**Hand-over after the visit: outdoor patrol robot**

The customer is a security contractor for industrial parks. It wants a battery-driven robot on wheels that patrols set routes outdoors, so that guards needn't walk them at night. It will take 20 a year for field trials, and its own technicians will look after them.

What they need:
- Sends video from all round, notices people and low obstacles ahead and behind, samples the air for harmful gas, and shows its state from a distance.
- Patrols at 5 km/h, climbs 10 % ramps and crosses 20 mm slab edges.
- Passes 800 mm doors, stays under 1.2 m high, and can turn round in a dead-end path 1.2 m wide.
- Weighs no more than 110 kg, for their van's lift. On top of that it carries 10 kg of their instruments on its roof.
- Runs six hours on a charge at an average draw of 180 W. Their chargers give 24 V, 20 A.
- Works in rain, to IP44.
- Can be stopped by hand from either side, and starts again only after a deliberate reset. It must stay put on a ramp without power, yet two people must be able to push it away with a flat battery.

Money: they accept a build cost of 30,000 euros each with all sensors. We may spend 5,000 euros on tooling for the whole robot, because the shape may change after the trials.

Our shop has machining centres, lathes, saws, a press brake, a welding bay and assembly benches. Outside we can call on foundries, moulders, extruders, laser cutters, printing bureaus, vacuum formers, spring and rubber makers, platers, painters and board assemblers.

# The design

**What the ramp, the slab edge and the load ask**

I size drive and structure for the limit: 110 kg plus 10 kg of instruments, so 120 × 9.81 / 4 = 294 N on each of four wheels. For a blow I take three times that, about 900 N.

A 10 % ramp asks 117 N of thrust and rolling some 24 N more. Four 200 mm hub motors rated at 5 N m give 4 × 5 / 0.1 = 200 N. At a 20 mm edge, with all four wheels sharing the work, each needs about 10 N m; their peak is 15. At 133 rpm they run 5 km/h. Hub motors come with tyre, encoder and brake in one bought unit, which saves four gearboxes and their seals.

**Turning round in a dead end**

Skid steering is the cheapest layout. With a 600 mm wheelbase and 490 mm track, each wheel would need 0.8 × 294 × 300 / 245 = 288 N to drag the tyres sideways, but the tyre grips only 235 N. Car steering at 45° lock needs a circle of about 2.7 m.

So all four wheels steer, ±90°. At 51° the robot turns on the spot and sweeps 1.04 m. It could also move sideways.

The steering axis crosses the wheel's, so turning a standing tyre takes only about 0.8 × 294 N × 0.019 m = 4.5 N m. The servo gives 12, and 24 at peak. It can't stand on top of the spindle: between arm and deck there are 57 mm, and gearbox and motor are 148 long. It hangs 180 mm nearer the robot's middle and drives through a 15 mm toothed belt, 1:1. At peak the belt pulls 24 / 0.0287 = 840 N.

The C45 spindle runs in one sealed double-row taper roller bearing, 25 × 52 × 37. A side blow of 0.8 × 900 = 720 N at the floor, 231 mm below the bearing's shoulder, bends the 25 mm journal to 108 MPa.

**Keeping four wheels on the ground**

On a rigid frame, one wheel on a slab edge lifts another. With equal springs a 20 mm edge is shared out as 5 mm at each corner, so 9 mm of droop and 13 mm of bump are enough.

A swinging arm 140 mm long would tilt the steering axis by 5° at full bump and drag the tyre about 24 mm over the ground. Each arm instead rises straight up on a size 15 ball guide. Its carriages stand 58 mm apart; the 900 N blow, met by spring and buffer 88 mm nearer the robot's middle, loads each with 900 × 88 / 58 = 1.4 kN. With the spring's sideways offset, the side blow and its twist about the rail, 720 N × 0.14 m = 101 N m, the equivalent load nears 12 kN, against 16 kN static. The rail's three M4 screws are weaker: 7.5 mm from its edge, that twist pulls each with 4.5 kN, past the yield of stainless ones. Tyre grip alone, 235 N, gives 1.5 kN.

The spring, of 4 mm wire and 5 coils, gives 12 N/mm and, compressed by 12.5 mm, 150 N at ride height. Four carry 61 kg, the estimated sprung mass. Ten kilos on the roof lower it by 2 mm. Polyurethane buffers on a tie inside the spring end the travel both ways.

**A steel frame under aluminium covers**

Spring and buffer forces go into a welded frame of 25 × 25 × 1.2 steel tube: cheap to saw, and easy to weld in a simple jig. The cross tubes are stepped from below over each arm for bump travel; the springs bear inboard of the steps, at full depth, where the inner rails meet the tubes. Covers, bulkheads and fork legs are 5052 sheet, to hold the mass down.

Arms, slides and columns are milled from 6061. A casting would save metal, but 80 arms a year don't repay a die. The arm has threads on both sides, so one piece serves all corners.

**A body without moulds**

A moulded or vacuum-formed shell needs forms for nose, tail, sides and roof, which would use up the tooling budget and freeze the shape. I fold the body from flat facets of 2 mm sheet instead, laser-cut, with few welded seams. Laser-cut edges are square, hold paint less well and can cut hands, so those of the larger covers are rounded to about 0.5 mm before painting, which costs some bench time. Odd shapes such as lamp pods, belt guards and scanner hoods are printed in PA12, also without tools.

**Six hours in one slide-out pack**

180 W × 6 h is 1,080 Wh. A 24 V, 60 Ah lithium iron phosphate pack holds 1,440 Wh in 16 kg. Lead-acid, half discharged at about 35 Wh/kg, would weigh some 60 kg. The pack stands low between the bulkheads and is charged in place through a capped socket in a well of the left skirt.

**Eyes, nose and instruments**

Four cameras in a fixed mast head, about 1.0 m up, see all round without a pan drive. A lidar stands on the roof. Each end has a depth camera and a laser scanner, and six ultrasonic sensors sit low in the skirt. Gas cells stand in two grilled roof housings, and a three-tier light tower shows the state.

The instruments go on the mast's 6 mm plate, which spans 330 mm between two ribs. 100 N in the middle gives 12 MPa, even across the 36 mm gland hole. Without ready holes each instrument would need its own drilled, right above the electronics. So the plate has eight M6 threads ahead of the mast, 40 mm apart in two rows 80 mm apart; two abreast take only 12 mm of its width. Screws with an O-ring under the head shut them until they are used. Instruments are held by longer screws of the same kind, with a sealing washer between foot and plate at each.

**Air in, rain out**

Two fans draw air through slots in the front skirt, 0.8 mm mesh and over a baffle; it leaves through foam filters in the roofs of the scanner hoods. Rubber flaps ride on the arms and cover the bulkhead windows throughout the travel. The motor drives are IP65 units screwed to the tunnel walls, which cool them.

**Stopping, and pushing it home**

A button on each side acts on a safety relay, which drops two contactors in series. The spring-applied brakes then close: 4 × 15 / 0.1 = 600 N against 117 N on the ramp. Only the reset button, in the same well as the charge socket, starts it again. A spring-return key behind the tail hatch lifts the brakes from a small battery of its own; letting go closes them.

**Leads past a turning wheel**

Each hub motor's lead winds 1.6 turns round the arm's head at 48 mm radius. Steering by 90° changes the winding by only 16 %, so the lead bends and hardly twists. Slit grommets let leads pass the deck with their plugs on.

**Building and servicing it**

Each bulkhead is built up with two complete corners on the bench and lifted into the frame. Tunnels, belly plate, deck, electronics tray, body, roof and skirts follow. For a new battery both side skirts and one chock come off, and the pack slides out to the right. A belt is tensioned with a jack screw from the wheel well.

**Verdict on each target**

The model below still lacks low sensors for its sides and fine mesh on its roof equipment; it can't be released until it has them.

- Doors of 800 mm: met. 650 mm over the stop buttons, 690 with the wheels set sideways.
- Height under 1.2 m: met, 1,054 mm without the customer's instruments. Dead end: 1.04 m fits, with 80 mm to spare on each side; whether the new side sensors let the robot turn that close to walls is to be tested.
- Mass up to 110 kg: met on paper. The budget is 80 kg, but adding up the assemblies gives nearer 92; to be weighed.
- Payload: the plate's strength is met by calculation, 12 MPa against a yield of some 240; ribs and body frame are to be tested. Eight tapped holes take the instruments.
- 5 km/h and the ramp: met by calculation. 20 mm edges: met by calculation when taken squarely, to be tested on a slant and on wet slabs; kerbs over some 30 mm remain obstacles.
- Six hours at 180 W: met, using 75 % of the pack. 24 V charging: the socket takes their 20 A; we must ask whether the chargers' end voltage suits lithium iron phosphate.
- IP44: missed as drawn. The 1 mm test wire enters the slots of the gas housings, 4.5 mm, and of the mast head, 2.4 mm, the head's drains and the weep hole of the lidar's pedestal; all need mesh as fine as the skirt's. The rest is to be tested.
- Stop on both sides, deliberate reset, holding on the ramp, pushing with a flat pack: provided in the layout, to be tested, also with the wheels left at an angle.
- All-round video, gas sampling and state lights: provided; the mast cameras' sight at night is to be tested, and the customer must name the gases. Obstacle sensing: to be tested behind and ahead, where the ultrasonic sensors look 34° outward and the depth camera's blind strip on the floor must be worked out; missed low down at the sides.
- Twenty a year: the processes need no dies; whether our shop has the hours isn't shown until they are added up.
- Build cost and tooling: not costed; both sums are due before release. Folded sheet, printed parts, common arms and bought hub motors serve them.

These weak spots stay open. A hard blow from the side can stretch the guide rails' M4 screws: they must become coated class 12.9 steel, or the rail a size larger, with preload and threads calculated. Mast, gas housings and the customer's instruments hide part of the lidar's rear view, which the tail's sensors must cover; their fields of view have yet to be drawn. The steering has no brake; the servo holds it only under power. Its gearbox's drag must be found: if that doesn't keep the wheels straight in a stop or a push, yet let them be straightened by hand, a brake with a hand release is needed.

The gravest is low down at the sides. Below the scanners' plane, 0.37 m up, no ultrasonic sensor looks square to the side, so even a slow sideways move, or a turn on the spot, whose corners swing out 0.2 m, could run into a child or a foot: both sides must get low sensors that stop the robot in time. Their kind and number have to be worked out, so that they cover each side from corner to corner and still measure within the 80 mm left in a dead end; so has the distance in which the robot stops. Their wiring needs a place too: all 17 plugs of the I/O board are taken, and both side skirts come off for a new battery.

design.py (build123d, millimetres) builds the pieces and their assembly, and ends with product, the parts list, where each made piece names the folder of its shop programs. Its other words: bodies: what moves as one, the first standing still; joins: how the copies of a body hold; joints: a tree, each at 0 in the pose drawn; holds_by: the pair that keeps a setting, or hand, or load; stops: copies that meet at the end of a range; couples: gears, screws, belts and cables; rolls: how it runs on the floor; springs: their two ends; cables: drawn only; order: each copy with the way it comes from, and how far; show: about six seconds of the product at work; set: formed after fitting; along: threaded on before the wire is fixed; carries: the load of its use; yearly: how many are made in a year; spec: the ratings, loads, sizes and flows of such a product; drives: what moves each axis; tools: tool points with their payload. Part 1 of 5:

FILE: design.py
"""Outdoor patrol robot with four driven, steered and sprung wheels. x forward, y to its left, z up from the floor."""

import math

from build123d import *


# ---------------------------------------------------------------- sizes
SHEET, PLATE, SEAM = 2, 3, 0.5  # covers, load-bearing sheet, gap between two covers
CLEAR = {3: 3.4, 4: 4.5, 5: 5.5, 6: 6.6, 8: 9}  # clearance holes, ISO 273 medium
LOOSE = {4: 5, 5: 6}  # clearance holes over welded parts
CLINCH = {3: (4.2, 6.3, 1.5), 4: (5.4, 7.9, 2), 5: (6.4, 8.7, 2), 6: (8.7, 11, 4)}  # clinch nuts: hole, body, height
PANEL_D, PANEL_HOLE, PANEL_NUT = 22, 22.3, 5  # IEC 60947-5-1 22 mm panel fittings
RIVET_NUT, RIVET_SINK = {4: (6, 9), 5: (7, 10), 8: (11, 16)}, 0.5  # countersunk rivet nuts: hole, length as set; depth of the head
BLIND = {4: (3.3, 11, 15), 5: (4.2, 12, 16), 6: (5, 15, 19)}  # blind threads: drill, length of the thread, depth of the hole
DRAIN_D, DRAIN_MESH_D, MESH_T, MESH_RIM, MESH_FRAME = 5, 15, 0.5, 6, 4
PORT_D, PORT_COLLAR, LIDAR_PORT_D, LAMP_PORT_D, GAS_PORT_D, MIC_PORT_D = 36, 12, 24, 16, 14, 10  # holes for grommets

# Wheels and forks
AXLE_X, WHEEL_Y, TYRE_R, TYRE_W, RIM_R = 300, 245, 100, 56, 72
HUB_BOSS_R, HUB_W, TREAD_BLOCKS = 54, 66, 44
AXLE_D, AXLE_FLATS, AXLE_BORE, AXLE_L, AXLE_COLLAR, AXLE_WASHER = 14, 12, 8.5, 130, 22, 2.5
FORK_T, FORK_R, FORK_W, FORK_L, FORK_TOP, FORK_TIP = 5, 11.5, 88, 74, 213, 86

# Steering unit, about its upright axis with -x toward the middle of the robot
STEER, STEER_STOP = 90, 95
FLANGE_D, FLANGE_T, FLANGE_PCD, PILOT_D, PILOT_H = 60, 8, 44, 24, 3
LAND_D, SPINDLE_D, SPINDLE_TOP, THREAD_Z, RELIEF = 30, 25, 295, 286, (22.6, 3)
STOP_R, STOP_D, STOP_L, STOP_GROOVE = 24, 4, 14, (5, 5.5)
KEY_W, KEY_L, KEY_H, KEY_DEPTH, KEY_Z = 8, 18, 7, 4, 268.5  # DIN 6885 AB 8 x 7 x 18, and its lower end
BEARING_D, BEARING_W, BEARING_RING, BEARING_Z = 52, 37, 37, 231  # sealed double-row taper roller bearing 25 x 52 x 37
COVER_D, COVER_T, COVER_PCD, COVER_SINK, COVER_LIP, COVER_SPIGOT, SEAL_D, SEAL_W = 72, 8, 62, 7.5, 34, BEARING_D - 0.1, 40, 7
ARM_W, ARM_Z, ARM_H, ARM_BELLY, ARM_ROOF, ARM_END, ARM_GATE = 73.5, 230, 41, 240, 10, -212, 16
SERVO_X, GEARBOX_W, GEARBOX_D, GEARBOX_L, GEARBOX_FLANGE, GEARBOX_PILOT, GEARBOX_PCD = -180, 60, 58, 78, 16, 50, 70
TENSION, NUT_PLATE, BLOCK_X, BLOCK, BLOCK_PITCH, JACK_DROP, JACK_L = 4, (12, 62, 6), -139, (12, 26, 26), 16, 19, 45
SERVO_W, SERVO_L, SHAFT_D, SHAFT_TOP = 40, 70, 14, 294
PULLEY_TEETH, PULLEY_D, PULLEY_FLANGE, PULLEY_Z, PULLEY_H, BELT_W = 36, 56.2, 61, 272, 19, 15  # 36-5MGT-15
MAGNET_D, MAGNET_H, MAGNET_SINK, HOLDER_D, HOLDER_H, HOLDER_SINK, HOLDER_PLAY = 8, 3, 2, 14, 5, 4, 0.05
ENCODER, ENCODER_Z, ENCODER_SHIFT, ENCODER_HOLES, ENCODER_PLUG, PCB = (36, 26), 301, -6, ((6, 9), (6, -9)), (-14, 0), 1.6
GUARD_TOP, GUARD_SKIRT, GUARD_FLANGE, GUARD_PLAY, GUARD_SCREW, HOOD_H = 297, 13, 305, 0.1, (-36, 264), 3
LEAD_D, SENSOR_LEAD_D, COIL_R, CLAMP_H, CLAMP_TAB, CLAMP_ANGLE = 8, 4, 48, 5.5, 11, 34  # motor and encoder leads; the coil that takes up the steering

# Suspension: each arm rises straight up on a ball guide. About the steering axis of a right-hand corner, with +y inboard
BUMP, DROOP = 13, 9  # from ride height to the buffers
GUIDE_X, GUIDE_Z, GUIDE_H, REGISTER, REGISTER_PLAY = -140, 176.5, 24, 2, 0.1  # rail, carriages and arm each lie in a groove
GUIDE_RAIL, GUIDE_PITCH, GUIDE_SINK = (15, 145, 12.5), 60, (7.5, 5.3)  # size 15 profile rail, ISO 12090-1
CARRIAGE, CARRIAGE_HOLES, CARRIAGE_THREAD, CARRIAGE_Z = (34, 57, 19.5), 26, 7, (144, 202)
SLIDE_T, SLIDE_W, SLIDE_Z, SLIDE_END, SLIDE_LIP, SLIDE_BOLT_PITCH = 12, 40, 122, -195, 6, (13, 17)
COLUMN_T, COLUMN_W, COLUMN_END, COLUMN_ROWS, COLUMN_PITCH, COLUMN_HEEL = 12, 36, -192, (140, 215, 290), 54, 4
SPRING_X, SPRING_Y, SPRING_D, SPRING_WIRE, SPRING_COILS, SPRING_FREE = -88, 62, 39, 4, 5, 74.5
PERCH_T, PERCH_R, PERCH_PITCH, PERCH_SINK = 12, (23, 10), 44, 2
STEP_W, STEP_Z, SEAT_D, SEAT_T, SEAT_SPIGOT = 30, 318, SPRING_D, 3, (29, 24)
TIE_D, TIE_L, TIE_SINK, TIE_HOLE, TIE_WASHER, BUFFER_D, BUMP_H, DROOP_H = 12, 80, 3, 16, (23, 4), 25, 25, 20
DAMPER_D, DAMPER_BODY, DAMPER_ROD, DAMPER_EYE, DAMPER_X, DAMPER_Z, DAMPER_L = 15, (12, 84), 6, (16, 10), -170, 114, 114
ARM_TOP, FLANGE_TOP, PERCH_Z, SPRING_Z = ARM_Z + ARM_H, FORK_TOP + FLANGE_T, ARM_BELLY - PERCH_T, ARM_BELLY - PERCH_SINK
GEARBOX_Z, BEARING_TOP, JACK_Z, BELT_Z = ARM_TOP - ARM_ROOF, BEARING_Z + BEARING_W, ARM_BELLY - JACK_DROP, PULLEY_Z + PULLEY_H / 2
GUARD_R, SLIDE_Y = ARM_W / 2 + GUARD_PLAY + SHEET, ARM_W / 2 - REGISTER + SLIDE_T  # the slide's inboard face
COLUMN_Y = SLIDE_Y + GUIDE_H - 2 * REGISTER  # the column's outboard face

# Skirts and deck
DECK_Z, DECK_T, SKIRT_Y, SKIRT_Z, ARCH_Z, ARCH_X, ARCH_FOOT = 330, 2, 314, 100, 197, 210, 184
FRONT_X, FRONT_Y, FRONT_CORNER_X, FRONT_ARCH = 448, 232, 392, 0.8
REAR_X, FENDER_R, FENDER_Y, RECESS_X, RECESS_Y, FENDER_ARCH = -452, 85, 220, -400, 178, (13, 32)
END_HOLES = ((97, 297), (135, 257), (135, 154), (97, 114))
SKIRT_HATCH, SKIRT_HATCH_Z, SKIRT_HATCH_HOLES, SKIRT_WINDOW = (114, 106), 189, (96, 88), (84, 68)
VENT, VENT_Y, VENT_Z, VENT_PITCH = (48, 10), 81, 213, 32
SONAR_Y, SONAR_Z, SONAR_ANGLE, SONAR_ALONG, SONAR_L = 97, 182, 48, 0.45, 20

# Frame, tunnels and battery
TUBE, TUBE_WALL, TUBE_R, LOW_RAIL_L = 25, 1.2, 3, 40
FRAME_TOP = DECK_Z - DECK_T
TOP_Z, LOW_Z, RAIL_Y, SEAT_Z = FRAME_TOP - TUBE / 2, SKIRT_Z + TUBE / 2, SKIRT_Y - SHEET - TUBE / 2, FRAME_TOP - TUBE
RAIL_X, POST_X, END_X, END_Y, CROSS_X = 367, 170, 362, 182, AXLE_X + SPRING_X
TUNNEL_Y, TUNNEL_FLANGE, END_FRAME, END_WINDOW = 125, 27, (300, FRAME_TOP - SKIRT_Z), (240, 160, 26)
INNER_Y, END_RAIL_Y, BULKHEAD_X = WHEEL_Y - COLUMN_Y + TUBE / 2, TUNNEL_Y + TUBE / 2, POST_X + TUBE / 2 + PLATE
BULKHEAD_NOTCH, BULKHEAD_LEDGE, TUNNEL_PORT, PORT_LEADS = (100, 145), 30, (300, 266), (-6, 6, 1)
SWITCH_Y, SWITCH_Z, WELL, WELL_FLARE = 257, 176, (150, 88), 3
SWITCH_SPOTS = ((-48, 177), (-5, 198), (50, 190))  # isolator, reset button, charge socket
BAFFLE_X, BAFFLE, BRACKET_FOOT = 410, (115, 270), 28
BELT_WAY, WINDOW_ROOM, FLAP_LAP = 65, 1.5, 8  # width of the belt's way through bulkhead and flap; room round the arm; how far the flap laps its window
CLAMP_Y, CLAMP_Z, STEP_Y = 112, 170, (INNER_Y + TUBE / 2, RAIL_Y - TUBE / 2)
BATTERY, BATTERY_TOE, BATTERY_BAR, PAD, PAD_SQUEEZE = (150, 295, 195), (136, 12, 16), (10, 8), (80, 12, 4), 0.8
CHOCK_FOOT, CHOCK_LIP, CHOCK_PITCH = 22, 21, 116
BATTERY_Z, BELLY_Z, BELLY_Y, WALL_X = SKIRT_Z, SKIRT_Z - PLATE, SKIRT_Y - 1, BULKHEAD_X - AXLE_X
BAR_X, BAR_Y = (BATTERY[0] + BATTERY_BAR[0]) / 2 + SEAM, (4 - BELLY_Y, BATTERY[1] / 2)
CHOCK_Y = BATTERY[1] / 2 + BATTERY_TOE[2] + (PAD[2] - PAD_SQUEEZE) * math.sqrt(2)  # where its lip, at 45 degrees, meets the belly plate

# White body
BODY_Y, ROOF_Y, ROOF_Z, CREASE_Z, ROOF_SEAM_Y, BODY_Z = 292, 260, 614, 579, 215, DECK_Z + 1
TAIL_X, TAIL_Z, TAIL_SEAM_X, TAIL_LIP = -423, 449, -278, 28
NOSE_X, NOSE_Y, NOSE_TOP, NOSE_Z, BROW_X, CHIN_Z, NOSE_SEAM_X = 387, 235, 544, 423, 295, 354, 246
NOTCH_Y, NOTCH_Z = 32, 414
HOOD_WALL, HOOD_BACK, HOOD_TOP, HOOD_VENT, FILTER = 3, (287, 268), 429, (4, 48, 7, 8), (68, 62, 5)  # behind the notches
TAIL_HATCH, TAIL_HATCH_Z, TAIL_LENS_W, TAIL_LAMP = (310, 80), 516, 40, (12, 120)
STOP_X, STOP_Z, STOP_HEAD, STOP_STROKE = -140, 516, 40, 4
KEY_Y, KEY_SINK, KEY_BRACKET = -100, 36, (44, -56, -34, 20)  # brake release behind the hatch; its bracket's width, and its foot, shelf and top
POD_Y, POD_Z, POD_D, POD_L, POD_PCD, LENS_D = 193, 502, 78, 41, 62, 48
CAMERA, CAMERA_HOLES, CAMERA_PROUD, FRONT_CAMERA_Z, REAR_CAMERA_Z, REAR_SLOT = (90, 25, 25), 45, 15, 502, 588, (80, 18)
BAR_POSTS, GRILLE_Y, GRILLE_PITCH, GRILLE_D, SPEAKER = (30, -22), 90, (9, 10), 3, (76, 30, 22)
SCANNER_X, SCANNER_W, SCANNER_H, SCANNER_HOLES_Z, SCANNER_FOOT = 356, 56, 80, (14, 66), 32
RIB_X, RIB_FLANGE, RIB_Y, RIB_W, FRAME_FOOT, FRAME_LIP_Y, FRAME_X = (-230, 100, 226), 26, 175, 36, 28, 180, (-345, 284)

# Roof equipment
MAST_X, MAST_D, MAST_WALL, MAST_FOOT, MAST_PCD = -166, 60, 2, (102, 10), 85
GLAND_D, GLAND_FLATS, GLAND_H, GLAND_THREAD, GLAND_ROOM = 25, 29, 21, 8, 36  # M25 x 1.5, EN 62444, at each end of the mast
MAST_LEADS = ((7.5, 0), (0, 7.5), (-7.5, 0), (0, -7.5), (0, 2.2), (0, -2.2))  # four cameras and two antennas
MAST_SPIGOT, MAST_SINK, LID_SINK = MAST_D - 2 * MAST_WALL - 0.4, 13.5, 6.8  # countersinks for ISO 10642 M6 and M3
MAST_PLATE_X, MAST_PLATE_Y, MAST_PLATE_T, PLUG_T, PLUG_PCD, PLUG_SPIGOT, SPIGOT_L = (-282, 96), 76, 6, 6, 46, 12, 8
HEAD_Z, HEAD_W, HEAD_FACE, HEAD_H, HEAD_EYE, HEAD_SLOTS, CARRIER_W, LID_PITCH = 977, 128, 71, 62, 15, (20, 2.4, 4.6, 12), 80, 64
LIDAR_X, LIDAR_D, LIDAR_Z, LIDAR_H, LIDAR_PINS = 221, 96, 664, 72, 80
PEDESTAL_R, PEDESTAL_TAIL, PEDESTAL_H, COLLAR_H, COLLAR_HOLES = 65, (-124, 24), 46, 27, ((-35, 46), (-35, -46), (-97, 0))
PEDESTAL_FEET, PEDESTAL_PORT, PEDESTAL_ROOF, SLEEVE_D = ((-106, 0), (25, 47), (25, -47)), -72, 4, 12
GUTTER, GUTTER_X, COLLAR_WALL = (4, 1.5), -51, 4
TOWER_X, TOWER_Y, TOWER_D, TOWER_BASE, TOWER_TIER, TOWER_CAP = -324, -146, 45, 147, 41, 14
DOUBLER, DOUBLER_SHIFT, ROOF_WINDOW = (130, 118, 5), 27, (250, 100, -85)
GAS_X, GAS_Y, GAS, GAS_R, GAS_SCREW, GAS_PORT = -189, 148.5, (146, 135, 96), 42, (54, 13), 52
GAS_SLOTS, GAS_SLOT_W, GAS_SLOT_Z, GAS_SLOT_PITCH = (94, 94, 94, 91, 83, 70), 4.5, 17, 12
GAS_HOLES, GAS_HOLE_Z = (6, 21), 15
MIC_AT, MIC_PORT = (-252, 0), (-268, 34)

# Electronics: length, width and height of each case
TRAY_X, TRAY_Y, TRAY_LIP, TRAY_RIM, MOUNT_H, MOUNT_AT, EAR = 205, 228, 16, 10, 20, (175, 155), 12
TRAY_Z = DECK_Z + MOUNT_H + SHEET
COMPUTER, SWITCH, MODEM, IMU = (200, 120, 64), (100, 70, 28), (70, 60, 26), (36, 36, 18)
CONVERTER, FUSE_BLOCK, RELAY, CONTACTOR = (60, 70, 32), (90, 60, 32), (46, 90, 70), (44, 44, 58)
DRIVE, DRIVE_AT, MAIN_FUSE, GAS_BLOCK = (138, 97, 31), (276, 172), (70, 30, 24), (52, 90, 56)
CHARGE_FUSE, PRECHARGE, RELEASE = (36, 24, 20), (50, 30, 22), (110, 50, 45)
BOARD, BOARD_AT, BOARD_HOLES, BOARD_STAND, BOARD_PLUG_H = (130, 80), (-125, -40), (120, 70), 10, 7
FAN_W, FAN_H, FAN_HOLES, FAN_AT, DECK_PORT = 60, 25, 50, (256, 35), (254, 98)
DECK_LEADS = (((4, -8, 8), (4, -7, -1), (4, -4, -10), (3, 4, 5), (3, 4, -5)), ((11, 0, -7), (8, 8, 5), (5, -1, 9), (4, -9, 3)),
              ((4, 6, 0), (3, -8, 4), (3, -1, 8), (3, -8, -4), (3, -1, -8)), ((11, 0, -8), (8, -9, 3), (7, 9, 2), (7, 0, 9)))  # diameter, x and y in the grommet at each corner


# ---------------------------------------------------------------- places
UP, DOWN, FORE, AFT, LEFT, RIGHT = (0, 0, 1), (0, 0, -1), (1, 0, 0), (-1, 0, 0), (0, 1, 0), (0, -1, 0)
PM = (1, -1)
ON, UNDER = (Align.CENTER, Align.CENTER, Align.MIN), (Align.CENTER, Align.CENTER, Align.MAX)
HERE, FLIP, ABOUT = Location(), Rot(180, 0, 0), Rot(0, 0, 180)
ENDS = [HERE, ABOUT]


def seat(x, y, z, way=UP):
    """A place on a face, with its z along way; on an upright face its x is level and its y points up."""
    level = Vector(UP).cross(Vector(way))
    return Plane((x, y, z), x_dir=level if level.length else FORE, z_dir=way).location


def way_of(place):
    return [round(v, 4) for v in Plane(place).z_dir]


def spot(place):
    return (*(round(v, 1) for v in place.position), *(round(v, 1) for v in way_of(place)))


def pair(x, y, z, way=UP):
    """The same place on the right and on the left."""
    return [seat(x, -y, z, (way[0], -way[1], way[2])), seat(x, y, z, way)]


def behind(seats, grip):
    """Where the nuts stand for screws at these seats."""
    return [s * Pos(0, 0, -grip) * FLIP for s in seats]


def sunk(seats, depth):
    return [s * Pos(0, 0, -depth) for s in seats]


def within(frames, seats):
    return [f * s for f in frames for s in seats]


def circle(pcd, z, way=UP, count=4, start=45):
    return [seat(*Vector(pcd / 2, 0, z).rotate(Axis.Z, start + 360 * k / count), way) for k in range(count)]


def ears(size, four=False):
    """The screws in the two mounting ears of a case."""
    return [seat(i * (size[0] + EAR) / 2, y, SHEET) for i in PM for y in ((size[1] / 2 - EAR, EAR - size[1] / 2) if four else (0,))]


# Corners: front right, front left, rear right, rear left
CORNER_NAMES = ["front right", "front left", "rear right", "rear left"]
CORNER_SIGNS = [(1, -1), (1, 1), (-1, -1), (-1, 1)]
CORNERS = [Pos(i * AXLE_X, j * WHEEL_Y) * (HERE if i > 0 else ABOUT) for i, j in CORNER_SIGNS]
HUBS = [seat(i * AXLE_X, j * WHEEL_Y, TYRE_R, (0, -j, 0)) for i, j in CORNER_SIGNS]  # z points inboard, where the cable leaves
HANDS = [-i * j for i, j in CORNER_SIGNS]  # 1: a right-hand corner, as seen from the middle of the robot
FOUR = range(4)


def at_corner(k, seats):
    """Seats that are given for a right-hand corner, at corner k."""
    sided = lambda v: (v.X, HANDS[k] * v.Y, v.Z)
    return [CORNERS[k] * seat(*sided(s.position), sided(Plane(s).z_dir)) for s in seats]


def at_corners(seats):
    return [s for k in FOUR for s in at_corner(k, seats)]


FORK_BOLTS, COVER_BOLTS = circle(FLANGE_PCD, FORK_TOP - FORK_T, DOWN), circle(COVER_PCD, ARM_Z - COVER_T + 4.5, DOWN)
GEARBOX_BOLTS = within([Pos(SERVO_X, 0)], circle(GEARBOX_PCD, GEARBOX_Z - GEARBOX_FLANGE, DOWN))
NUT_PLATES = [Pos(s.position.X, 0, ARM_TOP) for s in GEARBOX_BOLTS[:2]]
BLOCK_AT, JACK = Pos(BLOCK_X, 0, ARM_BELLY), seat(SERVO_X + GEARBOX_D / 2 + JACK_L, 0, JACK_Z, FORE)
BLOCK_BOLTS = pair(BLOCK_X, BLOCK_PITCH / 2, ARM_BELLY - BLOCK[2], DOWN)
GUARD_BOLTS = pair(GUARD_SCREW[0], GUARD_R, GUARD_SCREW[1], LEFT)
HOLDER_AT = Pos(0, 0, SPINDLE_TOP - HOLDER_SINK)
ENCODER_AT, ENCODER_LEAD_Z = Pos(-ENCODER_SHIFT, 0, ENCODER_Z) * ABOUT * FLIP, ENCODER_Z - PCB - SENSOR_LEAD_D / 2
ENCODER_BOLTS = [ENCODER_AT * Pos(x, y, PCB) for x, y in ENCODER_HOLES]
CLAMP_BOLT = Pos(0, CLAMP_TAB, SHEET)
CROWN_CLAMPS = {j: Rot(0, 0, j * CLAMP_ANGLE) * Pos(COIL_R, 0, FORK_TOP) * Rot(0, 0, 90) for j in PM}  # by the side of the fork that is inboard
CROWN_BOLTS = within(ENDS, [clamp * CLAMP_BOLT for clamp in CROWN_CLAMPS.values()])
ARM_CLAMP = Pos(-COIL_R, 0, ARM_BELLY) * Rot(0, 0, -90) * FLIP
COIL_CLAMPS = [[corner * CROWN_CLAMPS[hand], corner * ARM_CLAMP] for corner, hand in zip(CORNERS, HANDS)]
AXLE_SEATS = within(HUBS, [Pos(0, 0, FORK_W / 2), FLIP * Pos(0, 0, FORK_W / 2)])
SERVOS = [Pos(i * (AXLE_X + SERVO_X), j * WHEEL_Y, GEARBOX_Z) * Rot(0, 0, -90 * j) for i, j in CORNER_SIGNS]  # x points inboard, where the socket is
SET_SCREW = seat(SERVO_X, SHAFT_D / 2 + 8, BELT_Z, LEFT)
GUIDE_AT, CARRIAGES = seat(GUIDE_X, COLUMN_Y + REGISTER, GUIDE_Z, RIGHT), [seat(GUIDE_X, COLUMN_Y + REGISTER, z, RIGHT) for z in CARRIAGE_Z]
GUIDE_HOLES = [Pos(0, n * GUIDE_PITCH, GUIDE_RAIL[2] - GUIDE_SINK[1]) for n in (-1, 0, 1)]
CARRIAGE_TAPS = [Pos(i * CARRIAGE_HOLES / 2, j * CARRIAGE_HOLES / 2, GUIDE_H) for i in PM for j in PM]
GUIDE_BOLTS, CARRIAGE_BOLTS = within([GUIDE_AT], GUIDE_HOLES), sunk(within(CARRIAGES, CARRIAGE_TAPS), REGISTER - SLIDE_T)
SLIDE_BOLTS = [seat(GUIDE_X + n * SLIDE_BOLT_PITCH[0], SLIDE_Y, (ARM_BELLY + ARM_TOP + j * SLIDE_BOLT_PITCH[1]) / 2, LEFT) for n in (0, 1) for j in PM]
SLIDE_END_BOLT = seat(SERVO_X, SLIDE_Y, GEARBOX_Z + ARM_ROOF / 2, LEFT)
COLUMN_BOLTS = [seat(WALL_X, COLUMN_Y + COLUMN_T / 2, z, FORE) for z in COLUMN_ROWS]
COLUMN_HEAD_BOLTS = [seat(POST_X - AXLE_X - n * COLUMN_PITCH, COLUMN_Y + COLUMN_T, TOP_Z, LEFT) for n in (0, 1)]
COLUMN_FOOT_BOLTS = [seat(s.position.X, COLUMN_Y + COLUMN_T / 2, BELLY_Z, DOWN) for s in COLUMN_HEAD_BOLTS]
DAMPERS = at_corners([seat(DAMPER_X, (SLIDE_Y + COLUMN_Y) / 2, DAMPER_Z)])
DAMPER_BOLTS = [seat(DAMPER_X, SLIDE_Y, DAMPER_Z, RIGHT), seat(DAMPER_X, COLUMN_Y, DAMPER_Z + DAMPER_L, LEFT)]  # into the column, and into the slide
PERCHES = [corner * Pos(SPRING_X, 0, ARM_BELLY) * (HERE if hand > 0 else ABOUT) for corner, hand in zip(CORNERS, HANDS)]
PERCH_BOLTS = pair(SPRING_X, PERCH_PITCH / 2, PERCH_Z, DOWN)
SPRINGS, SPRING_SEATS = at_corners([seat(SPRING_X, SPRING_Y, SPRING_Z)]), at_corners([seat(SPRING_X, SPRING_Y, SEAT_Z, DOWN)])
SPIGOT_ENDS = [s * Pos(0, 0, SEAT_T + SEAT_SPIGOT[1]) for s in SPRING_SEATS]
TIE_ENDS = [s * Pos(0, 0, TIE_L - TIE_SINK) for s in SPIGOT_ENDS]

# Frame tubes, each along its own z
ALONG_X, ALONG_Y = Rot(0, 90, 0), Rot(90, 0, 0)
SIDE_RAILS = within(ENDS, [Pos(0, -RAIL_Y, TOP_Z) * ALONG_X])
LOW_RAILS = within(ENDS, [Pos(POST_X - (TUBE + LOW_RAIL_L) / 2, j * RAIL_Y, LOW_Z) * ALONG_X * turn for j, turn in zip((-1, 1), ENDS)])
INNER_RAILS = within(ENDS, [Pos(0, -INNER_Y, TOP_Z) * ALONG_X])
TOP_CROSSES = within(ENDS, [Pos(CROSS_X, 0, TOP_Z) * ALONG_Y])
END_CROSSES = within(ENDS, [Pos(END_X, 0, TOP_Z) * ALONG_Y])
END_RAIL_X, POST_Z = (CROSS_X + END_X) / 2, (SEAT_Z + SKIRT_Z) / 2
END_RAILS = within(ENDS, [Pos(END_RAIL_X, j * END_RAIL_Y, TOP_Z) * ALONG_X for j in (-1, 1)])
POSTS = within(ENDS, [Pos(POST_X, -RAIL_Y, POST_Z), Pos(POST_X, RAIL_Y, POST_Z) * FLIP])
STEP_PLATES = [Pos(i * CROSS_X, j * sum(STEP_Y) / 2, STEP_Z) for i, j in CORNER_SIGNS]

# Chassis fastenings
BULKHEAD_SCREWS = within(ENDS, [s for rise in (-88, 0, 88) for s in pair(BULKHEAD_X, RAIL_Y, POST_Z + rise, FORE)])
TUNNEL_SCREWS = within(ENDS, [s for i in PM for s in pair(END_RAIL_X + i * 38, END_RAIL_Y, FRAME_TOP - TUBE - SHEET, DOWN)])
LEDGE_SCREWS = [s for y in (60, 260) for i in PM for s in pair(i * POST_X, y, BELLY_Z, DOWN)]
BATTERY_BARS = [Pos(i * BAR_X, sum(BAR_Y) / 2, BATTERY_Z) * turn for i, turn in zip(PM, ENDS)]
BAR_HOLES = [seat(0, n * (sum(BAR_Y) / 2 + RAIL_Y), 0, DOWN) for n in (-1, 0, 1)]
BELLY_SCREWS = sunk(within(BATTERY_BARS, BAR_HOLES), -PLATE)
CHOCKS = within(ENDS, [Pos(0, CHOCK_Y, BATTERY_Z)])  # the left one stays; the right one comes off for the battery
CHOCK_HOLES = [seat(i * CHOCK_PITCH / 2, CHOCK_FOOT / 2, PLATE) for i in PM]
CHOCK_SCREWS, PAD_AT = within(CHOCKS, CHOCK_HOLES), Rot(135, 0, 0) * Pos(0, CHOCK_LIP - PAD[1] / 2 - 1)
DRAINS = [seat(i * (AXLE_X + SERVO_X), j * WHEEL_Y, BATTERY_Z) for i, j in CORNER_SIGNS]
DECK_SCREWS = [s for x, y in ((135, RAIL_Y), (END_X, 89), (END_X, 170)) for i in PM for s in pair(i * x, y, DECK_Z)]
POST_SCREW_Z = 276
SKIRT_SCREWS = [s for i in PM for x, z in ((POST_X, POST_SCREW_Z), (132, LOW_Z)) for s in pair(i * x, SKIRT_Y, z, LEFT)]
FENDER_SCREWS = [s for i in PM for x in (219, 358) for s in pair(i * x, SKIRT_Y, TOP_Z, LEFT)]
FRAME_THREADS = {4: sunk(DECK_SCREWS, DECK_T) + sunk(SKIRT_SCREWS + FENDER_SCREWS, SHEET), 8: SPRING_SEATS,
                 5: sunk(BULKHEAD_SCREWS, PLATE) + sunk(TUNNEL_SCREWS, SHEET) + sunk(at_corners(COLUMN_HEAD_BOLTS), COLUMN_T)}
END_SCREWS = [s for x, way in ((FRONT_X, FORE), (RECESS_X, AFT)) for y, z in END_HOLES for s in pair(x, y, z, way)]
END_FRAMES = [seat(FRONT_X - 2 * SHEET, 0, SKIRT_Z, FORE), seat(RECESS_X + 2 * SHEET, 0, SKIRT_Z, AFT)]
TUNNEL_DRAINS = [s for frame, i in zip(END_FRAMES, PM) for s in pair(frame.position.X - i * 15, TUNNEL_Y - 25, SKIRT_Z + SHEET)]
VENT_MESHES = pair(FRONT_X - SHEET, VENT_Y, VENT_Z, AFT)
SKIRT_HATCH_AT = seat(RECESS_X, 0, SKIRT_HATCH_Z, AFT)
SKIRT_HATCH_SCREWS = [SKIRT_HATCH_AT * Pos(i * SKIRT_HATCH_HOLES[0] / 2, j * SKIRT_HATCH_HOLES[1] / 2, PLATE) for i in PM for j in PM]
CHAMFER = Vector(FRONT_X - FRONT_CORNER_X, FRONT_Y - SKIRT_Y)
FENDER_AXIS, FENDER_WAY = Vector(REAR_X + FENDER_R, SKIRT_Y - FENDER_R, SONAR_Z), Vector(LEFT).rotate(Axis.Z, SONAR_ANGLE)
SONARS = [*pair(*(Vector(FRONT_CORNER_X, SKIRT_Y, SONAR_Z) + CHAMFER * SONAR_ALONG), (-CHAMFER.Y, CHAMFER.X, 0)),
          *pair(RECESS_X, SONAR_Y, SONAR_Z, AFT), *pair(*(FENDER_AXIS + FENDER_WAY * FENDER_R), tuple(FENDER_WAY))]
SONAR_NUTS = behind(SONARS[:4], SHEET) + behind(SONARS[4:], FENDER_R - math.sqrt((FENDER_R - SHEET) ** 2 - 14**2))
DRIVES = [s for i in PM for s in pair(i * DRIVE_AT[0], TUNNEL_Y - SHEET, DRIVE_AT[1], RIGHT)]  # wheel drives on the right, steering drives on the left
DRIVE_SCREWS = within(DRIVES, ears(DRIVE, True))
TUNNEL_PORTS = within(ENDS, [port * Rot(0, 0, turn) for port, turn in zip(pair(TUNNEL_PORT[0], TUNNEL_Y, TUNNEL_PORT[1], LEFT), (0, 90))])
SWITCH_SEATS = [seat(x, SWITCH_Y, z, LEFT) for x, z in SWITCH_SPOTS]
ISOLATOR_AT, RESET_AT, CHARGE_AT = SWITCH_SEATS[0] * Pos(0, 0, -PLATE), *SWITCH_SEATS[1:]
SWITCH_BRACKET_SCREWS = [seat(i * 55, SWITCH_Y + 16, BELLY_Z, DOWN) for i in PM]
WELL_AT = seat(0, SKIRT_Y - SHEET, SWITCH_Z, LEFT)
BAFFLE_SCREWS = pair(BAFFLE_X - 16, 70, SKIRT_Z, DOWN)
FLAPS = within(CORNERS, [seat(WALL_X, 0, 0, FORE)])
TUNNEL_FLAPS = [Pos(0, j * (TUNNEL_Y - 1.5 * SHEET)) for j in (-1, 1)]
BULKHEAD_CLAMPS = within(ENDS, pair(BULKHEAD_X - PLATE, CLAMP_Y, CLAMP_Z, AFT))
MAIN_FUSE_AT, CHARGE_FUSE_AT, RELEASE_AT = Pos(-23, 213, BATTERY_Z), Pos(60, 203, BATTERY_Z), Pos(122, -20, BATTERY_Z) * Rot(0, 0, 90)  # clear of the battery's way out
BAY_SCREWS = within([MAIN_FUSE_AT], ears(MAIN_FUSE)) + within([CHARGE_FUSE_AT], ears(CHARGE_FUSE)) + within([RELEASE_AT], ears(RELEASE))

# On the deck
DECK_PORTS = [seat(i * DECK_PORT[0], j * DECK_PORT[1], DECK_Z) for i, j in CORNER_SIGNS]
FANS = pair(*FAN_AT, DECK_Z)
FAN_SCREWS = within(FANS, [Pos(i * FAN_HOLES / 2, i * FAN_HOLES / 2, FAN_H) for i in PM])
SCANNERS = within(ENDS, [Pos(SCANNER_X, 0, DECK_Z)])
SCANNER_BOLTS = [s for z in SCANNER_HOLES_Z for s in pair(-SCANNER_W / 2 - PLATE, 18, z, AFT)]
PILLARS = pair(-SCANNER_W / 2 - SCANNER_FOOT + 10, 21, PLATE)
HOOD_PORTS = [seat(back, 0, DECK_Z + SCANNER_HOLES_Z[1], AFT) for back in HOOD_BACK]
HOOD_FILTERS = [Pos(back + FILTER[0] / 2 + 2 * HOOD_WALL, 0, HOOD_TOP) for back in HOOD_BACK]
MOUNTS = [s for i in PM for s in pair(i * MOUNT_AT[0], MOUNT_AT[1], DECK_Z)]
COMPUTER_AT, MODEM_AT, SWITCH_AT, IMU_AT = Pos(45, -150, TRAY_Z), Pos(-120, -160, TRAY_Z), Pos(125, -40, TRAY_Z), Pos(0, -30, TRAY_Z)
RELAY_AT, PRECHARGE_AT, CONVERTERS = Pos(160, 60, TRAY_Z), Pos(-35, 118, TRAY_Z), [Pos(x, 55, TRAY_Z) for x in (-25, 70)]
CONTACTORS, FUSE_BLOCKS = [Pos(x, 170, TRAY_Z) for x in (-115, -35)], [Pos(-140, 60, TRAY_Z), Pos(85, 170, TRAY_Z)]
UNIT_SCREWS = [*within([COMPUTER_AT], ears(COMPUTER, True)), *within([MODEM_AT], ears(MODEM)), *within([SWITCH_AT], ears(SWITCH)),
               *within([IMU_AT], ears(IMU)), *within([RELAY_AT], ears(RELAY)), *within(CONVERTERS, ears(CONVERTER)),
               *within(CONTACTORS, ears(CONTACTOR)), *within([PRECHARGE_AT], ears(PRECHARGE)), *within(FUSE_BLOCKS, ears(FUSE_BLOCK))]
BOARD_PLACE = Pos(*BOARD_AT, TRAY_Z - SHEET + BOARD_STAND)
BOARD_SPOTS = [(i * BOARD_HOLES[0] / 2, j * BOARD_HOLES[1] / 2) for i in PM for j in PM]
BOARD_SCREWS = [BOARD_PLACE * Pos(x, y, PCB) for x, y in BOARD_SPOTS]
BOARD_POSTS = [s * Pos(0, 0, -PCB - BOARD_STAND) for s in BOARD_SCREWS]

# Body fastenings
SCREW_ROWS = (563, 453, 343)
FOOT_SCREWS = [s for x in (-170, 0, 170) for s in pair(x, BODY_Y - 19, DECK_Z + SHEET)]
SIDE_SCREWS = [s for x, z in (*((x, z) for x in (-267, 237) for z in SCREW_ROWS), *((x, SCREW_ROWS[2]) for x in (-157, 146, 260))) for s in pair(x, BODY_Y, z, LEFT)]
NOSE_SCREWS = [s for z in (*SCREW_ROWS[:2], 371) for s in pair(260, BODY_Y, z, LEFT)]
EDGE_SCREWS = [s for x in (-220, -72, 68, 214) for s in pair(x, 240, ROOF_Z)]
LENS_Y = ROOF_Y - SHEET - SEAM - TAIL_LENS_W / 2
LENS_SCREWS = pair(-326, LENS_Y, ROOF_Z + SHEET)
ROOF_SCREWS = [s for x, y in ((255, 197), (-72, 197), (-300, 197), (TAIL_X + 16, 132)) for s in pair(x, y, ROOF_Z)]
TAIL_FOOT_SCREWS = pair(TAIL_SEAM_X + 15, 168, DECK_Z + SHEET)
TAIL_FACE = seat(TAIL_X, 0, TAIL_HATCH_Z, AFT)
TAIL_SCREWS = [TAIL_FACE * Pos(*at) for at in (*((x, y) for x in (-170, 0, 170) for y in (50, -50)), (208, 0), (-208, 0))]
TAIL_HATCH_SCREWS = [TAIL_FACE * Pos(i * 146, 0) for i in PM]
KEY_BRACKET_AT = TAIL_FACE * Pos(-KEY_Y, 0)
RELEASE_KEY_AT = KEY_BRACKET_AT * Pos(0, 0, -KEY_SINK)
NOSE_FACE = seat(NOSE_X, 0, FRONT_CAMERA_Z, FORE)
FACE_SCREWS = [NOSE_FACE * Pos(*at) for at in ((100, 26), (-100, 26), (172, -61), (0, -61), (-172, -61))]
CAMERAS = [NOSE_FACE * Pos(0, 0, CAMERA_PROUD - CAMERA[2]), seat(TAIL_X + SHEET + CAMERA[2], 0, REAR_CAMERA_Z, AFT)]  # on their back faces
CAMERA_SCREWS = within(CAMERAS, behind([Pos(i * CAMERA_HOLES / 2, 0) for i in PM], SHEET))
BAR_SCREWS = within(CAMERAS, behind([Pos(i * BAR_POSTS[0], BAR_POSTS[1]) for i in PM], SHEET))
FRONT_POST, REAR_POST = CAMERA[2] - CAMERA_PROUD - SHEET, CAMERA[2]
SPEAKERS = [NOSE_FACE * Pos(i * GRILLE_Y, 0, -2 * SHEET) * FLIP for i in (-1, 1)]
SPEAKER_SCREWS = [NOSE_FACE * Pos(i * (GRILLE_Y - 6), j * 21, -2 * SHEET - FRONT_POST) * FLIP for i in (-1, 1) for j in PM]
NOSE_POSTS = [s * Pos(0, 0, -SHEET - FRONT_POST) for s in BAR_SCREWS[:2] + SPEAKER_SCREWS]
TAIL_POSTS = [s * Pos(0, 0, -SHEET - REAR_POST) for s in BAR_SCREWS[2:]]
PODS = pair(NOSE_X, POD_Y, POD_Z, FORE)
POD_BOLTS = circle(POD_PCD, -SHEET, DOWN, 2, 90)
STOPS = pair(STOP_X, BODY_Y, STOP_Z, LEFT)
TAIL_LAMPS = pair(TAIL_X, LENS_Y, (ROOF_Z + TAIL_Z) / 2, AFT)

# Roof fastenings
MAST_Z = ROOF_Z + MAST_PLATE_T
MAST_AT, HEAD_AT, PEDESTAL_AT, TOWER_AT = Pos(MAST_X, 0, MAST_Z), Pos(MAST_X, 0, HEAD_Z), Pos(LIDAR_X, 0, ROOF_Z), Pos(TOWER_X, TOWER_Y, ROOF_Z)
RIB_BOLTS, RIB_END_BOLTS = (pair(-14, y, ROOF_Z - SHEET) for y in (60, 146))
RIB_SCREWS = within([Pos(RIB_X[1], 0, SHEET)], RIB_END_BOLTS)
PLATE_SCREWS = within([Pos(x, 0, SHEET + MAST_PLATE_T) for x in RIB_X[:2]], RIB_BOLTS)
INSTRUMENT_SCREWS = [s for x in (-90, -50, -10, 30) for s in pair(x, 40, MAST_Z)]  # over the roof's window
MAST_BOLTS, HEAD_BOLTS = circle(MAST_PCD, -MAST_PLATE_T, DOWN), circle(PLUG_PCD, PLATE + 4)
MAST_GLANDS = [HEAD_AT, MAST_AT * FLIP]
LID_BOLTS = [seat(i * LID_PITCH / 2, j * LID_PITCH / 2, HEAD_H + PLATE) for i in PM for j in PM]
EYES = [Rot(0, 0, 90 * k) * seat(CARRIER_W / 2, 0, HEAD_H / 2 + 2, FORE) for k in range(4)]
EYE_BOLTS = [Pos(i * 14, i * 14, SHEET) for i in PM]
PEDESTAL_BOLTS = [seat(x, y, -SHEET, DOWN) for x, y in PEDESTAL_FEET]
COLLAR_BOLTS = [seat(x, y, PEDESTAL_H + COLLAR_H) for x, y in COLLAR_HOLES]
GAS_BOXES = [Pos(GAS_X, -GAS_Y, ROOF_Z) * ABOUT, Pos(GAS_X, GAS_Y, ROOF_Z)]  # +y is the rounded, outer side
GAS_BOLTS = [s for i in PM for s in pair(i * GAS_SCREW[0], GAS[1] / 2, GAS_SCREW[1], LEFT)]
GAS_BLOCK_SCREWS = within(GAS_BOXES, within([Pos(0, 0, SHEET)], ears(GAS_BLOCK)))
GAS_ENDS = within(GAS_BOXES, [seat(x, 0, 0, FORE) for x in (-GAS[0] / 2, GAS[0] / 2 - SHEET)])
GAS_FRONTS, GAS_GRILLES = GAS_ENDS[::3], GAS_ENDS[1:3]
ROOF_PORTS = [(LIDAR_X + PEDESTAL_PORT, 0, LIDAR_PORT_D), (TOWER_X, TOWER_Y, PANEL_HOLE), (*MIC_PORT, MIC_PORT_D),
              *((GAS_X + GAS_PORT, j * GAS_Y, GAS_PORT_D) for j in PM)]


# ---------------------------------------------------------------- features
def holes(seats, d, reach=9):
    """Holes through the walls that lie within reach of each seat."""
    with Locations(*seats):
        Cylinder(d / 2, 2 * reach, mode=Mode.SUBTRACT)


def blind(seats, d):
    """Tapped holes that end in the metal."""
    drill, length, depth = BLIND[d]
    holes(seats, d, length)
    holes(seats, drill, depth)


def mirrored(half):
    """The corners of an outline that is alike on both sides of its y axis."""
    return [*half, *[(-x, y) for x, y in half[::-1]]]


def edges_of(wall):
    return list(zip(wall, wall[1:] + wall[:1]))


def facing(wall):
    return sum((a.cross(b) for a, b in edges_of(wall)), Vector()).normalized()


def along(edge):
    return (edge[1] - edge[0]).normalized()


def shared(edge, other):
    """The two ends of the stretch of edge that other runs beside."""
    low, high = sorted((p - edge[0]).dot(along(edge)) for p in other)
    return [edge[0] + along(edge) * s for s in (max(low, 0), min(high, (edge[1] - edge[0]).length))]


def meet(edge, other):
    start, end = shared(edge, other)
    return all((p - edge[0]).cross(along(edge)).length < 0.01 for p in other) and (end - start).dot(along(edge)) > 1


def fold(t, out, *walls):
    """Folded sheet of thickness t, inside bend radius t. Each wall is the corners of one flat of the face that looks toward out.
    It is bent from the first earlier wall that it meets, and leaves a weld seam to any other."""
    walls = [[Vector(p) for p in wall] for wall in walls]
    if facing(walls[0]).dot(Vector(out)) < 0:
        walls[0].reverse()
    setback, bends = {}, []
    for j, wall in enumerate(walls[1:], 1):
        joints = lambda: [(i, m, n) for i in range(j) for m, e in enumerate(edges_of(walls[i])) for n, f in enumerate(edges_of(wall)) if meet(e, f)]
        i, m, n = joints()[0]
        if along(edges_of(walls[i])[m]).dot(along(edges_of(wall)[n])) > 0:
            wall.reverse()
        for seam, (i, m, n) in enumerate(joints()):
            normal = facing(walls[i])
            angle = math.atan2(facing(wall).dot(along(edges_of(walls[i])[m]).cross(normal)), facing(wall).dot(normal))
            slope = math.tan(abs(angle) / 2)
            setback[i, m] = setback[j, n] = t * slope * (angle > 0) + (0.2 if seam else t * slope)
            if not seam:
                bends.append((i, m, j, n, angle))
    flats = []
    for i, wall in enumerate(walls):
        inward = [facing(wall).cross(along(e)) for e in edges_of(wall)]
        flats.append([])
        for m, corner in enumerate(wall):
            a, b, c = setback.get((i, (m - 1) % len(wall)), 0), setback.get((i, m), 0), inward[m - 1].dot(inward[m])
            flats[i].append(corner + (inward[m - 1] * (a - c * b) + inward[m] * (b - c * a)) / (1 - c * c))
    with BuildPart() as sheet:
        solids = [Solid.extrude(Face(Wire.make_polygon(flat)), facing(flat) * -t) for flat in flats]
        for i, m, j, n, angle in bends:
            (a, b), depth = shared(edges_of(flats[i])[m], edges_of(flats[j])[n]), facing(flats[i]) * t
            axis = Axis(a - depth * 2, b - a) if angle > 0 else Axis(a + depth, a - b)
            solids.append(Solid.revolve(Face(Wire.make_polygon([a, b, b - depth, a - depth])), math.degrees(abs(angle)), axis))
        add(solids)
    return sheet.part


def rolled(points, radii, t):
    """The section of a strip whose outer face turns clockwise through points, with these radii at the corners."""
    with BuildSketch() as section:
        with BuildLine() as line:
            Polyline(*points)
            for corner, radius in zip(points[1:], radii):
                fillet(line.vertices().sort_by_distance((*corner, 0))[0], radius)
        add(Face(line.wire().offset_2d(t, side=Side.RIGHT, closed=True)))
    return section.sketch


def turned(*profile):
    """A body of revolution about z from its (radius, z) corners."""
    with BuildPart() as body:
        with BuildSketch(Plane.XZ):
            Polygon(*profile, align=None)
        revolve(axis=Axis.Z)
    return body.part


def ring(bore, outside, low, high, edge=0.0):
    with BuildPart() as body:
        add(turned((bore / 2, low), (outside / 2, low), (outside / 2, high), (bore / 2, high)))
        if edge:
            chamfer(body.edges().filter_by(GeomType.CIRCLE), edge)
    return body.part


def other_side(wall):
    return [(x, -y, z) for x, y, z in wall]


def across(*corners):
    """A wall that is alike on both sides, from its corners on the right."""
    return [*corners, *other_side(corners)[::-1]]


def left_hand(right):
    with BuildPart() as left:
        add(right)
        mirror(about=Plane.XZ, mode=Mode.REPLACE)
    return left.part


# ---------------------------------------------------------------- skirts and deck
def make_deck():
    with BuildPart() as deck:
        with BuildSketch(Plane.XY.offset(FRAME_TOP)) as plan:
            half = [(FRONT_X, FRONT_Y), (FRONT_CORNER_X, SKIRT_Y), (REAR_X, SKIRT_Y), (REAR_X, FENDER_Y), (RECESS_X, RECESS_Y)]
            Polygon(*half, *[(x, -y) for x, y in half[::-1]], align=None)
            corners = plan.vertices()
            fillet([v for v in corners if v.X < RECESS_X and abs(v.Y) > SKIRT_Y - 1], FENDER_R)
            fillet([v for v in plan.vertices() if v.X > 0 or abs(v.Y) < FENDER_Y + 1], 2 * SHEET)
        extrude(amount=DECK_T)
        holes(DECK_SCREWS, LOOSE[4])
        holes(FOOT_SCREWS + TAIL_FOOT_SCREWS + within(SCANNERS, PILLARS), CLINCH[4][0])
        holes(FAN_SCREWS, CLINCH[4][0], FAN_H + 9)
        holes(MOUNTS, CLINCH[6][0])
        holes(DECK_PORTS, PORT_D)
        holes(FANS, FAN_W - 6)
    return deck.part


def make_side_skirt():
    with BuildPart() as skirt:
        with BuildSketch(Plane.XZ.offset(SKIRT_Y - SHEET)):
            half = [(ARCH_FOOT, SKIRT_Z), (ARCH_X, ARCH_Z), (ARCH_X, FRAME_TOP)]
            Polygon(*mirrored(half), align=None)
        extrude(amount=SHEET)
        holes(SKIRT_SCREWS, LOOSE[4])
    return skirt.part


def make_left_skirt():
    with BuildPart() as skirt:
        add(ABOUT * make_side_skirt())
        with BuildSketch(Plane(WELL_AT)):
            RectangleRounded(*WELL, 10)
        extrude(amount=SHEET, mode=Mode.SUBTRACT)
    return skirt.part

def make_switch_well():
    """Comes off with the left skirt, and closes on the switch bracket. It flares outward, so rain runs off its floor."""
    depth = SKIRT_Y - SHEET - SWITCH_Y
    with BuildPart() as well:
        with BuildSketch():
            RectangleRounded(WELL[0] + 12, WELL[1] + 12, 16)
        extrude(amount=-SHEET)
        for wall, mode in ((SHEET, Mode.ADD), (0, Mode.SUBTRACT)):
            for z, grow in ((0, wall), (-depth, wall - WELL_FLARE)):
                with BuildSketch(Plane.XY.offset(z)):
                    RectangleRounded(WELL[0] + 2 * grow, WELL[1] + 2 * grow, 10 + grow)
            loft(ruled=True, mode=mode)
    return well.part


def make_front_skirt():
    foot, start = Vector(FRONT_CORNER_X, SKIRT_Y, SKIRT_Z) + CHAMFER * FRONT_ARCH, ARCH_X + SEAM
    corner = [(FRONT_X, FRONT_Y, SKIRT_Z), (FRONT_X, FRONT_Y, FRAME_TOP), (FRONT_CORNER_X, SKIRT_Y, FRAME_TOP), (FRONT_CORNER_X, SKIRT_Y, ARCH_Z), tuple(foot)]
    side = [corner[3], corner[2], (start, SKIRT_Y, FRAME_TOP), (start, SKIRT_Y, ARCH_Z)]
    with BuildPart() as skirt:
        add(fold(SHEET, FORE, across(*corner[:2]), corner, other_side(corner), side, other_side(side)))
        holes(FENDER_SCREWS + END_SCREWS, LOOSE[4])
        holes(SONARS[:2], PANEL_HOLE)
        with BuildSketch(Plane(seat(FRONT_X, 0, VENT_Z, FORE))):
            with GridLocations(2 * VENT_Y, VENT_PITCH, 2, 3):
                RectangleRounded(*VENT, 2)
        extrude(amount=-SHEET, mode=Mode.SUBTRACT)
    return skirt.part


def make_right_fender():
    end = Vector(RECESS_X, -RECESS_Y) - Vector(RECESS_X - REAR_X, FENDER_Y - RECESS_Y).normalized() * 1.7
    axis = Vector(FENDER_AXIS.X, -FENDER_AXIS.Y, SKIRT_Z)
    with BuildPart() as fender:
        with BuildSketch(Plane.XY.offset(SKIRT_Z)):
            add(rolled([(-ARCH_X - SEAM, -SKIRT_Y), (REAR_X, -SKIRT_Y), (REAR_X, -FENDER_Y), (end.X, end.Y)], (FENDER_R, 2 * SHEET), SHEET))
        extrude(amount=FRAME_TOP - SKIRT_Z)
        # wheel arch: square along the flat, rising on a slant round the corner
        wedge = [axis + Vector(RIGHT).rotate(Axis.Z, a) * r for a, r in ((-FENDER_ARCH[1], 60), (-FENDER_ARCH[1], 110), (15, 110), (15, 60))]
        add(Solid.extrude_linear_with_rotation(Face(Wire.make_polygon(wedge)), axis, (0, 0, ARCH_Z - SKIRT_Z), FENDER_ARCH[1] - FENDER_ARCH[0]), mode=Mode.SUBTRACT)
        with Locations((axis.X, -SKIRT_Y, ARCH_Z)):
            Box(ARCH_X, 20, ARCH_Z, align=(Align.MIN, Align.CENTER, Align.MAX), mode=Mode.SUBTRACT)
        holes(FENDER_SCREWS, LOOSE[4])
        holes(SONARS[4:], PANEL_HOLE)
    return fender.part


def make_left_fender():
    return left_hand(make_right_fender())


def make_rear_panel():
    with BuildPart() as panel:
        with BuildSketch(Plane(seat(RECESS_X, 0, SKIRT_Z, AFT))):
            Rectangle(2 * RECESS_Y + 16, FRAME_TOP - SKIRT_Z, align=(Align.CENTER, Align.MIN))
            with Locations((0, SKIRT_HATCH_Z - SKIRT_Z)):
                RectangleRounded(*SKIRT_WINDOW, 8, mode=Mode.SUBTRACT)
        extrude(amount=-SHEET)
        holes(END_SCREWS, LOOSE[4])
        holes(SKIRT_HATCH_SCREWS, CLINCH[4][0])
        holes(SONARS[2:4], PANEL_HOLE)
    return panel.part


def make_skirt_hatch():
    with BuildPart() as hatch:
        with BuildSketch():
            RectangleRounded(*SKIRT_HATCH, 3)
            with GridLocations(*SKIRT_HATCH_HOLES, 2, 2):
                Circle(CLEAR[4] / 2, mode=Mode.SUBTRACT)
        extrude(amount=PLATE)
    return hatch.part


# ---------------------------------------------------------------- white body
def make_right_panel():
    rear, front, top = TAIL_SEAM_X + SEAM, NOSE_SEAM_X - SEAM, BROW_X - 1.5
    side = [(x, -BODY_Y, z) for x, z in ((rear, BODY_Z), (BROW_X, BODY_Z), (BROW_X, CHIN_Z - 2), (front, CHIN_Z - 2), (front, CREASE_Z), (rear, CREASE_Z))]
    bevel = [(rear, -BODY_Y, CREASE_Z), (top, -BODY_Y, CREASE_Z), (top, -ROOF_Y, ROOF_Z), (rear, -ROOF_Y, ROOF_Z)]
    lip = [*bevel[2:], (rear, -ROOF_SEAM_Y, ROOF_Z), (top, -ROOF_SEAM_Y, ROOF_Z)]
    with BuildPart() as panel:
        add(fold(SHEET, RIGHT, side, bevel, lip))
        holes(SIDE_SCREWS + EDGE_SCREWS, LOOSE[4])
        holes(STOPS, PANEL_HOLE)
    return panel.part


def make_left_panel():
    return left_hand(make_right_panel())


def make_roof():
    with BuildPart() as roof:
        with BuildSketch(Plane.XY.offset(ROOF_Z)):
            with Locations((TAIL_X, 0)):
                RectangleRounded(BROW_X - 1.5 - TAIL_X, 2 * (ROOF_SEAM_Y - SEAM), 1, align=(Align.MIN, Align.CENTER))
            for x, y, d in ROOF_PORTS:
                with Locations((x, y)):
                    Circle(d / 2, mode=Mode.SUBTRACT)
            with Locations((ROOF_WINDOW[2], 0)):  # under the mast's plate
                RectangleRounded(*ROOF_WINDOW[:2], 15, mode=Mode.SUBTRACT)
        extrude(amount=-SHEET)
        holes(ROOF_SCREWS + RIB_SCREWS, LOOSE[4])
        holes(within([PEDESTAL_AT], PEDESTAL_BOLTS), CLEAR[4])
        holes(PLATE_SCREWS, LOOSE[5])
        holes(GAS_BLOCK_SCREWS, CLINCH[4][0])
    return roof.part


def make_nose():
    top, low = (NOSE_X, -NOSE_Y, NOSE_TOP), (NOSE_X, -NOSE_Y, NOSE_Z)
    brow, crease, chin = (BROW_X, -ROOF_Y, ROOF_Z), (BROW_X, -BODY_Y, CREASE_Z), (BROW_X, -BODY_Y, CHIN_Z)
    under = [low, chin, (BROW_X, -NOTCH_Y, CHIN_Z), (NOSE_X, -NOTCH_Y, NOSE_Z)]
    apron = [(BROW_X, y, z) for y, z in ((-NOTCH_Y, CHIN_Z), (4 - BODY_Y, CHIN_Z), (4 - BODY_Y, BODY_Z), (-NOTCH_Y, BODY_Z))]
    flap = [(x, -BODY_Y, z) for x, z in ((BROW_X, CHIN_Z), (BROW_X, CREASE_Z - 2), (NOSE_SEAM_X, CREASE_Z - 2), (NOSE_SEAM_X, CHIN_Z))]
    right = [under, apron, [top, crease, chin, low], flap, [top, brow, crease]]
    with BuildPart() as nose:
        add(fold(SHEET, FORE, across(top, low), across(top, brow), *right, *map(other_side, right)))
        with BuildSketch(Plane(NOSE_FACE)):
            SlotOverall(CAMERA[0] + 3, CAMERA[1] + 3)
            with Locations((GRILLE_Y, 0), (-GRILLE_Y, 0)), GridLocations(*GRILLE_PITCH, 9, 3):
                Circle(GRILLE_D / 2)
        extrude(amount=-SHEET, mode=Mode.SUBTRACT)
        holes(NOSE_SCREWS, LOOSE[4])
        holes(FACE_SCREWS, CLEAR[4])
        holes(within(PODS, POD_BOLTS), CLEAR[3])
        holes(PODS, LAMP_PORT_D)
    return nose.part


def make_tail():
    y, top = -ROOF_Y + SHEET + SEAM, ROOF_Z - SHEET
    knee, heel = (TAIL_X, y, TAIL_Z), (TAIL_SEAM_X, SEAM - ROOF_Y, DECK_Z)
    lip = across((TAIL_X, y + 2, top), (TAIL_X + TAIL_LIP, y + 2, top))
    foot = [(TAIL_SEAM_X + x, -y, DECK_Z) for x, y in ((0, 125), (0, 235), (TAIL_LIP, 235), (TAIL_LIP, 125))]
    slope = Vector(TAIL_X - TAIL_SEAM_X, 0, TAIL_Z - DECK_Z)
    with BuildPart() as tail:
        add(fold(SHEET, AFT, across((TAIL_X, y, top), knee), across(knee, heel), lip, foot, other_side(foot)))
        with BuildSketch(Plane(TAIL_FACE)):
            RectangleRounded(TAIL_HATCH[0] + 2 * SEAM, TAIL_HATCH[1] + 2 * SEAM, 6 + SEAM)
            with Locations((0, REAR_CAMERA_Z - TAIL_HATCH_Z)):
                SlotOverall(*REAR_SLOT)
        with BuildSketch(*map(Plane, TAIL_LAMPS)):
            RectangleRounded(TAIL_LAMP[0] + 2, TAIL_LAMP[1] + 2, 2)
        extrude(amount=-SHEET, mode=Mode.SUBTRACT)
        with BuildSketch(Plane((TAIL_SEAM_X, 0, DECK_Z), x_dir=slope, z_dir=slope.cross(Vector(LEFT)))):
            RectangleRounded(2 * slope.length * (NOTCH_Z - DECK_Z) / slope.Z, 2 * NOTCH_Y, 2)
        extrude(amount=2 * SHEET, both=True, mode=Mode.SUBTRACT)
        holes(TAIL_SCREWS, CLEAR[4])
        holes(TAIL_FOOT_SCREWS, LOOSE[4])
        holes(ROOF_SCREWS[-2:], CLINCH[4][0])
    return tail.part


def make_right_cheek():
    top, knee = (TAIL_X, -ROOF_Y, ROOF_Z), (TAIL_X, -ROOF_Y, TAIL_Z)
    edge, crease, heel = (TAIL_SEAM_X, -ROOF_Y, ROOF_Z), (TAIL_SEAM_X, -BODY_Y, CREASE_Z), (TAIL_SEAM_X, -BODY_Y, DECK_Z)
    lip = [(x, -y, ROOF_Z) for x, y in ((TAIL_X + SHEET, ROOF_Y), (TAIL_SEAM_X, ROOF_Y), (TAIL_SEAM_X, ROOF_SEAM_Y), (TAIL_X + SHEET, ROOF_SEAM_Y))]
    with BuildPart() as cheek:
        add(fold(SHEET, RIGHT, [top, crease, heel, knee], [top, edge, crease], lip, [knee, heel, (TAIL_SEAM_X, -ROOF_Y, DECK_Z)]))
        holes(LENS_SCREWS, LOOSE[4])
    return cheek.part


def make_left_cheek():
    return left_hand(make_right_cheek())


def make_tail_hatch():
    with BuildPart() as hatch:
        with BuildSketch():
            RectangleRounded(*TAIL_HATCH, 6)
        extrude(amount=-SHEET)
        holes(within([TAIL_FACE.inverse()], TAIL_HATCH_SCREWS), 4)  # tapped M4: its waisted screws stay in it, and pull it out
    return hatch.part


def make_tail_lens():
    """Runs up the tail's corner and forward along the roof; its middle is y = 0."""
    with BuildPart() as lens:
        with BuildSketch(Plane.XZ):
            add(rolled([(TAIL_X - SHEET, TAIL_Z + 2), (TAIL_X - SHEET, ROOF_Z + SHEET), (TAIL_SEAM_X, ROOF_Z + SHEET)], (2 * SHEET,), SHEET))
        extrude(amount=TAIL_LENS_W / 2, both=True)
        holes([Pos(0, -LENS_Y) * LENS_SCREWS[1]], CLEAR[5])
    return lens.part


def make_pod():
    with BuildPart() as pod:
        Cylinder(POD_D / 2, POD_L, align=ON)
        fillet(pod.edges().sort_by(Axis.Z)[-1], 3)
        with Locations((0, 0, POD_L)):
            CounterBoreHole(LENS_D / 2 - 3, LENS_D / 2 + 0.2, PLATE)
        Cylinder(POD_D / 2 - 4, POD_L - 8, align=ON, mode=Mode.SUBTRACT)
        with Locations(*[Pos(s.position.X, s.position.Y) for s in POD_BOLTS]):
            Cylinder(5.5, POD_L - 8, align=ON)
        holes(POD_BOLTS, 2.3, 14)
    return pod.part


def make_pod_lens():
    with BuildPart() as lens:
        Cylinder(LENS_D / 2, PLATE, align=UNDER)
    return lens.part
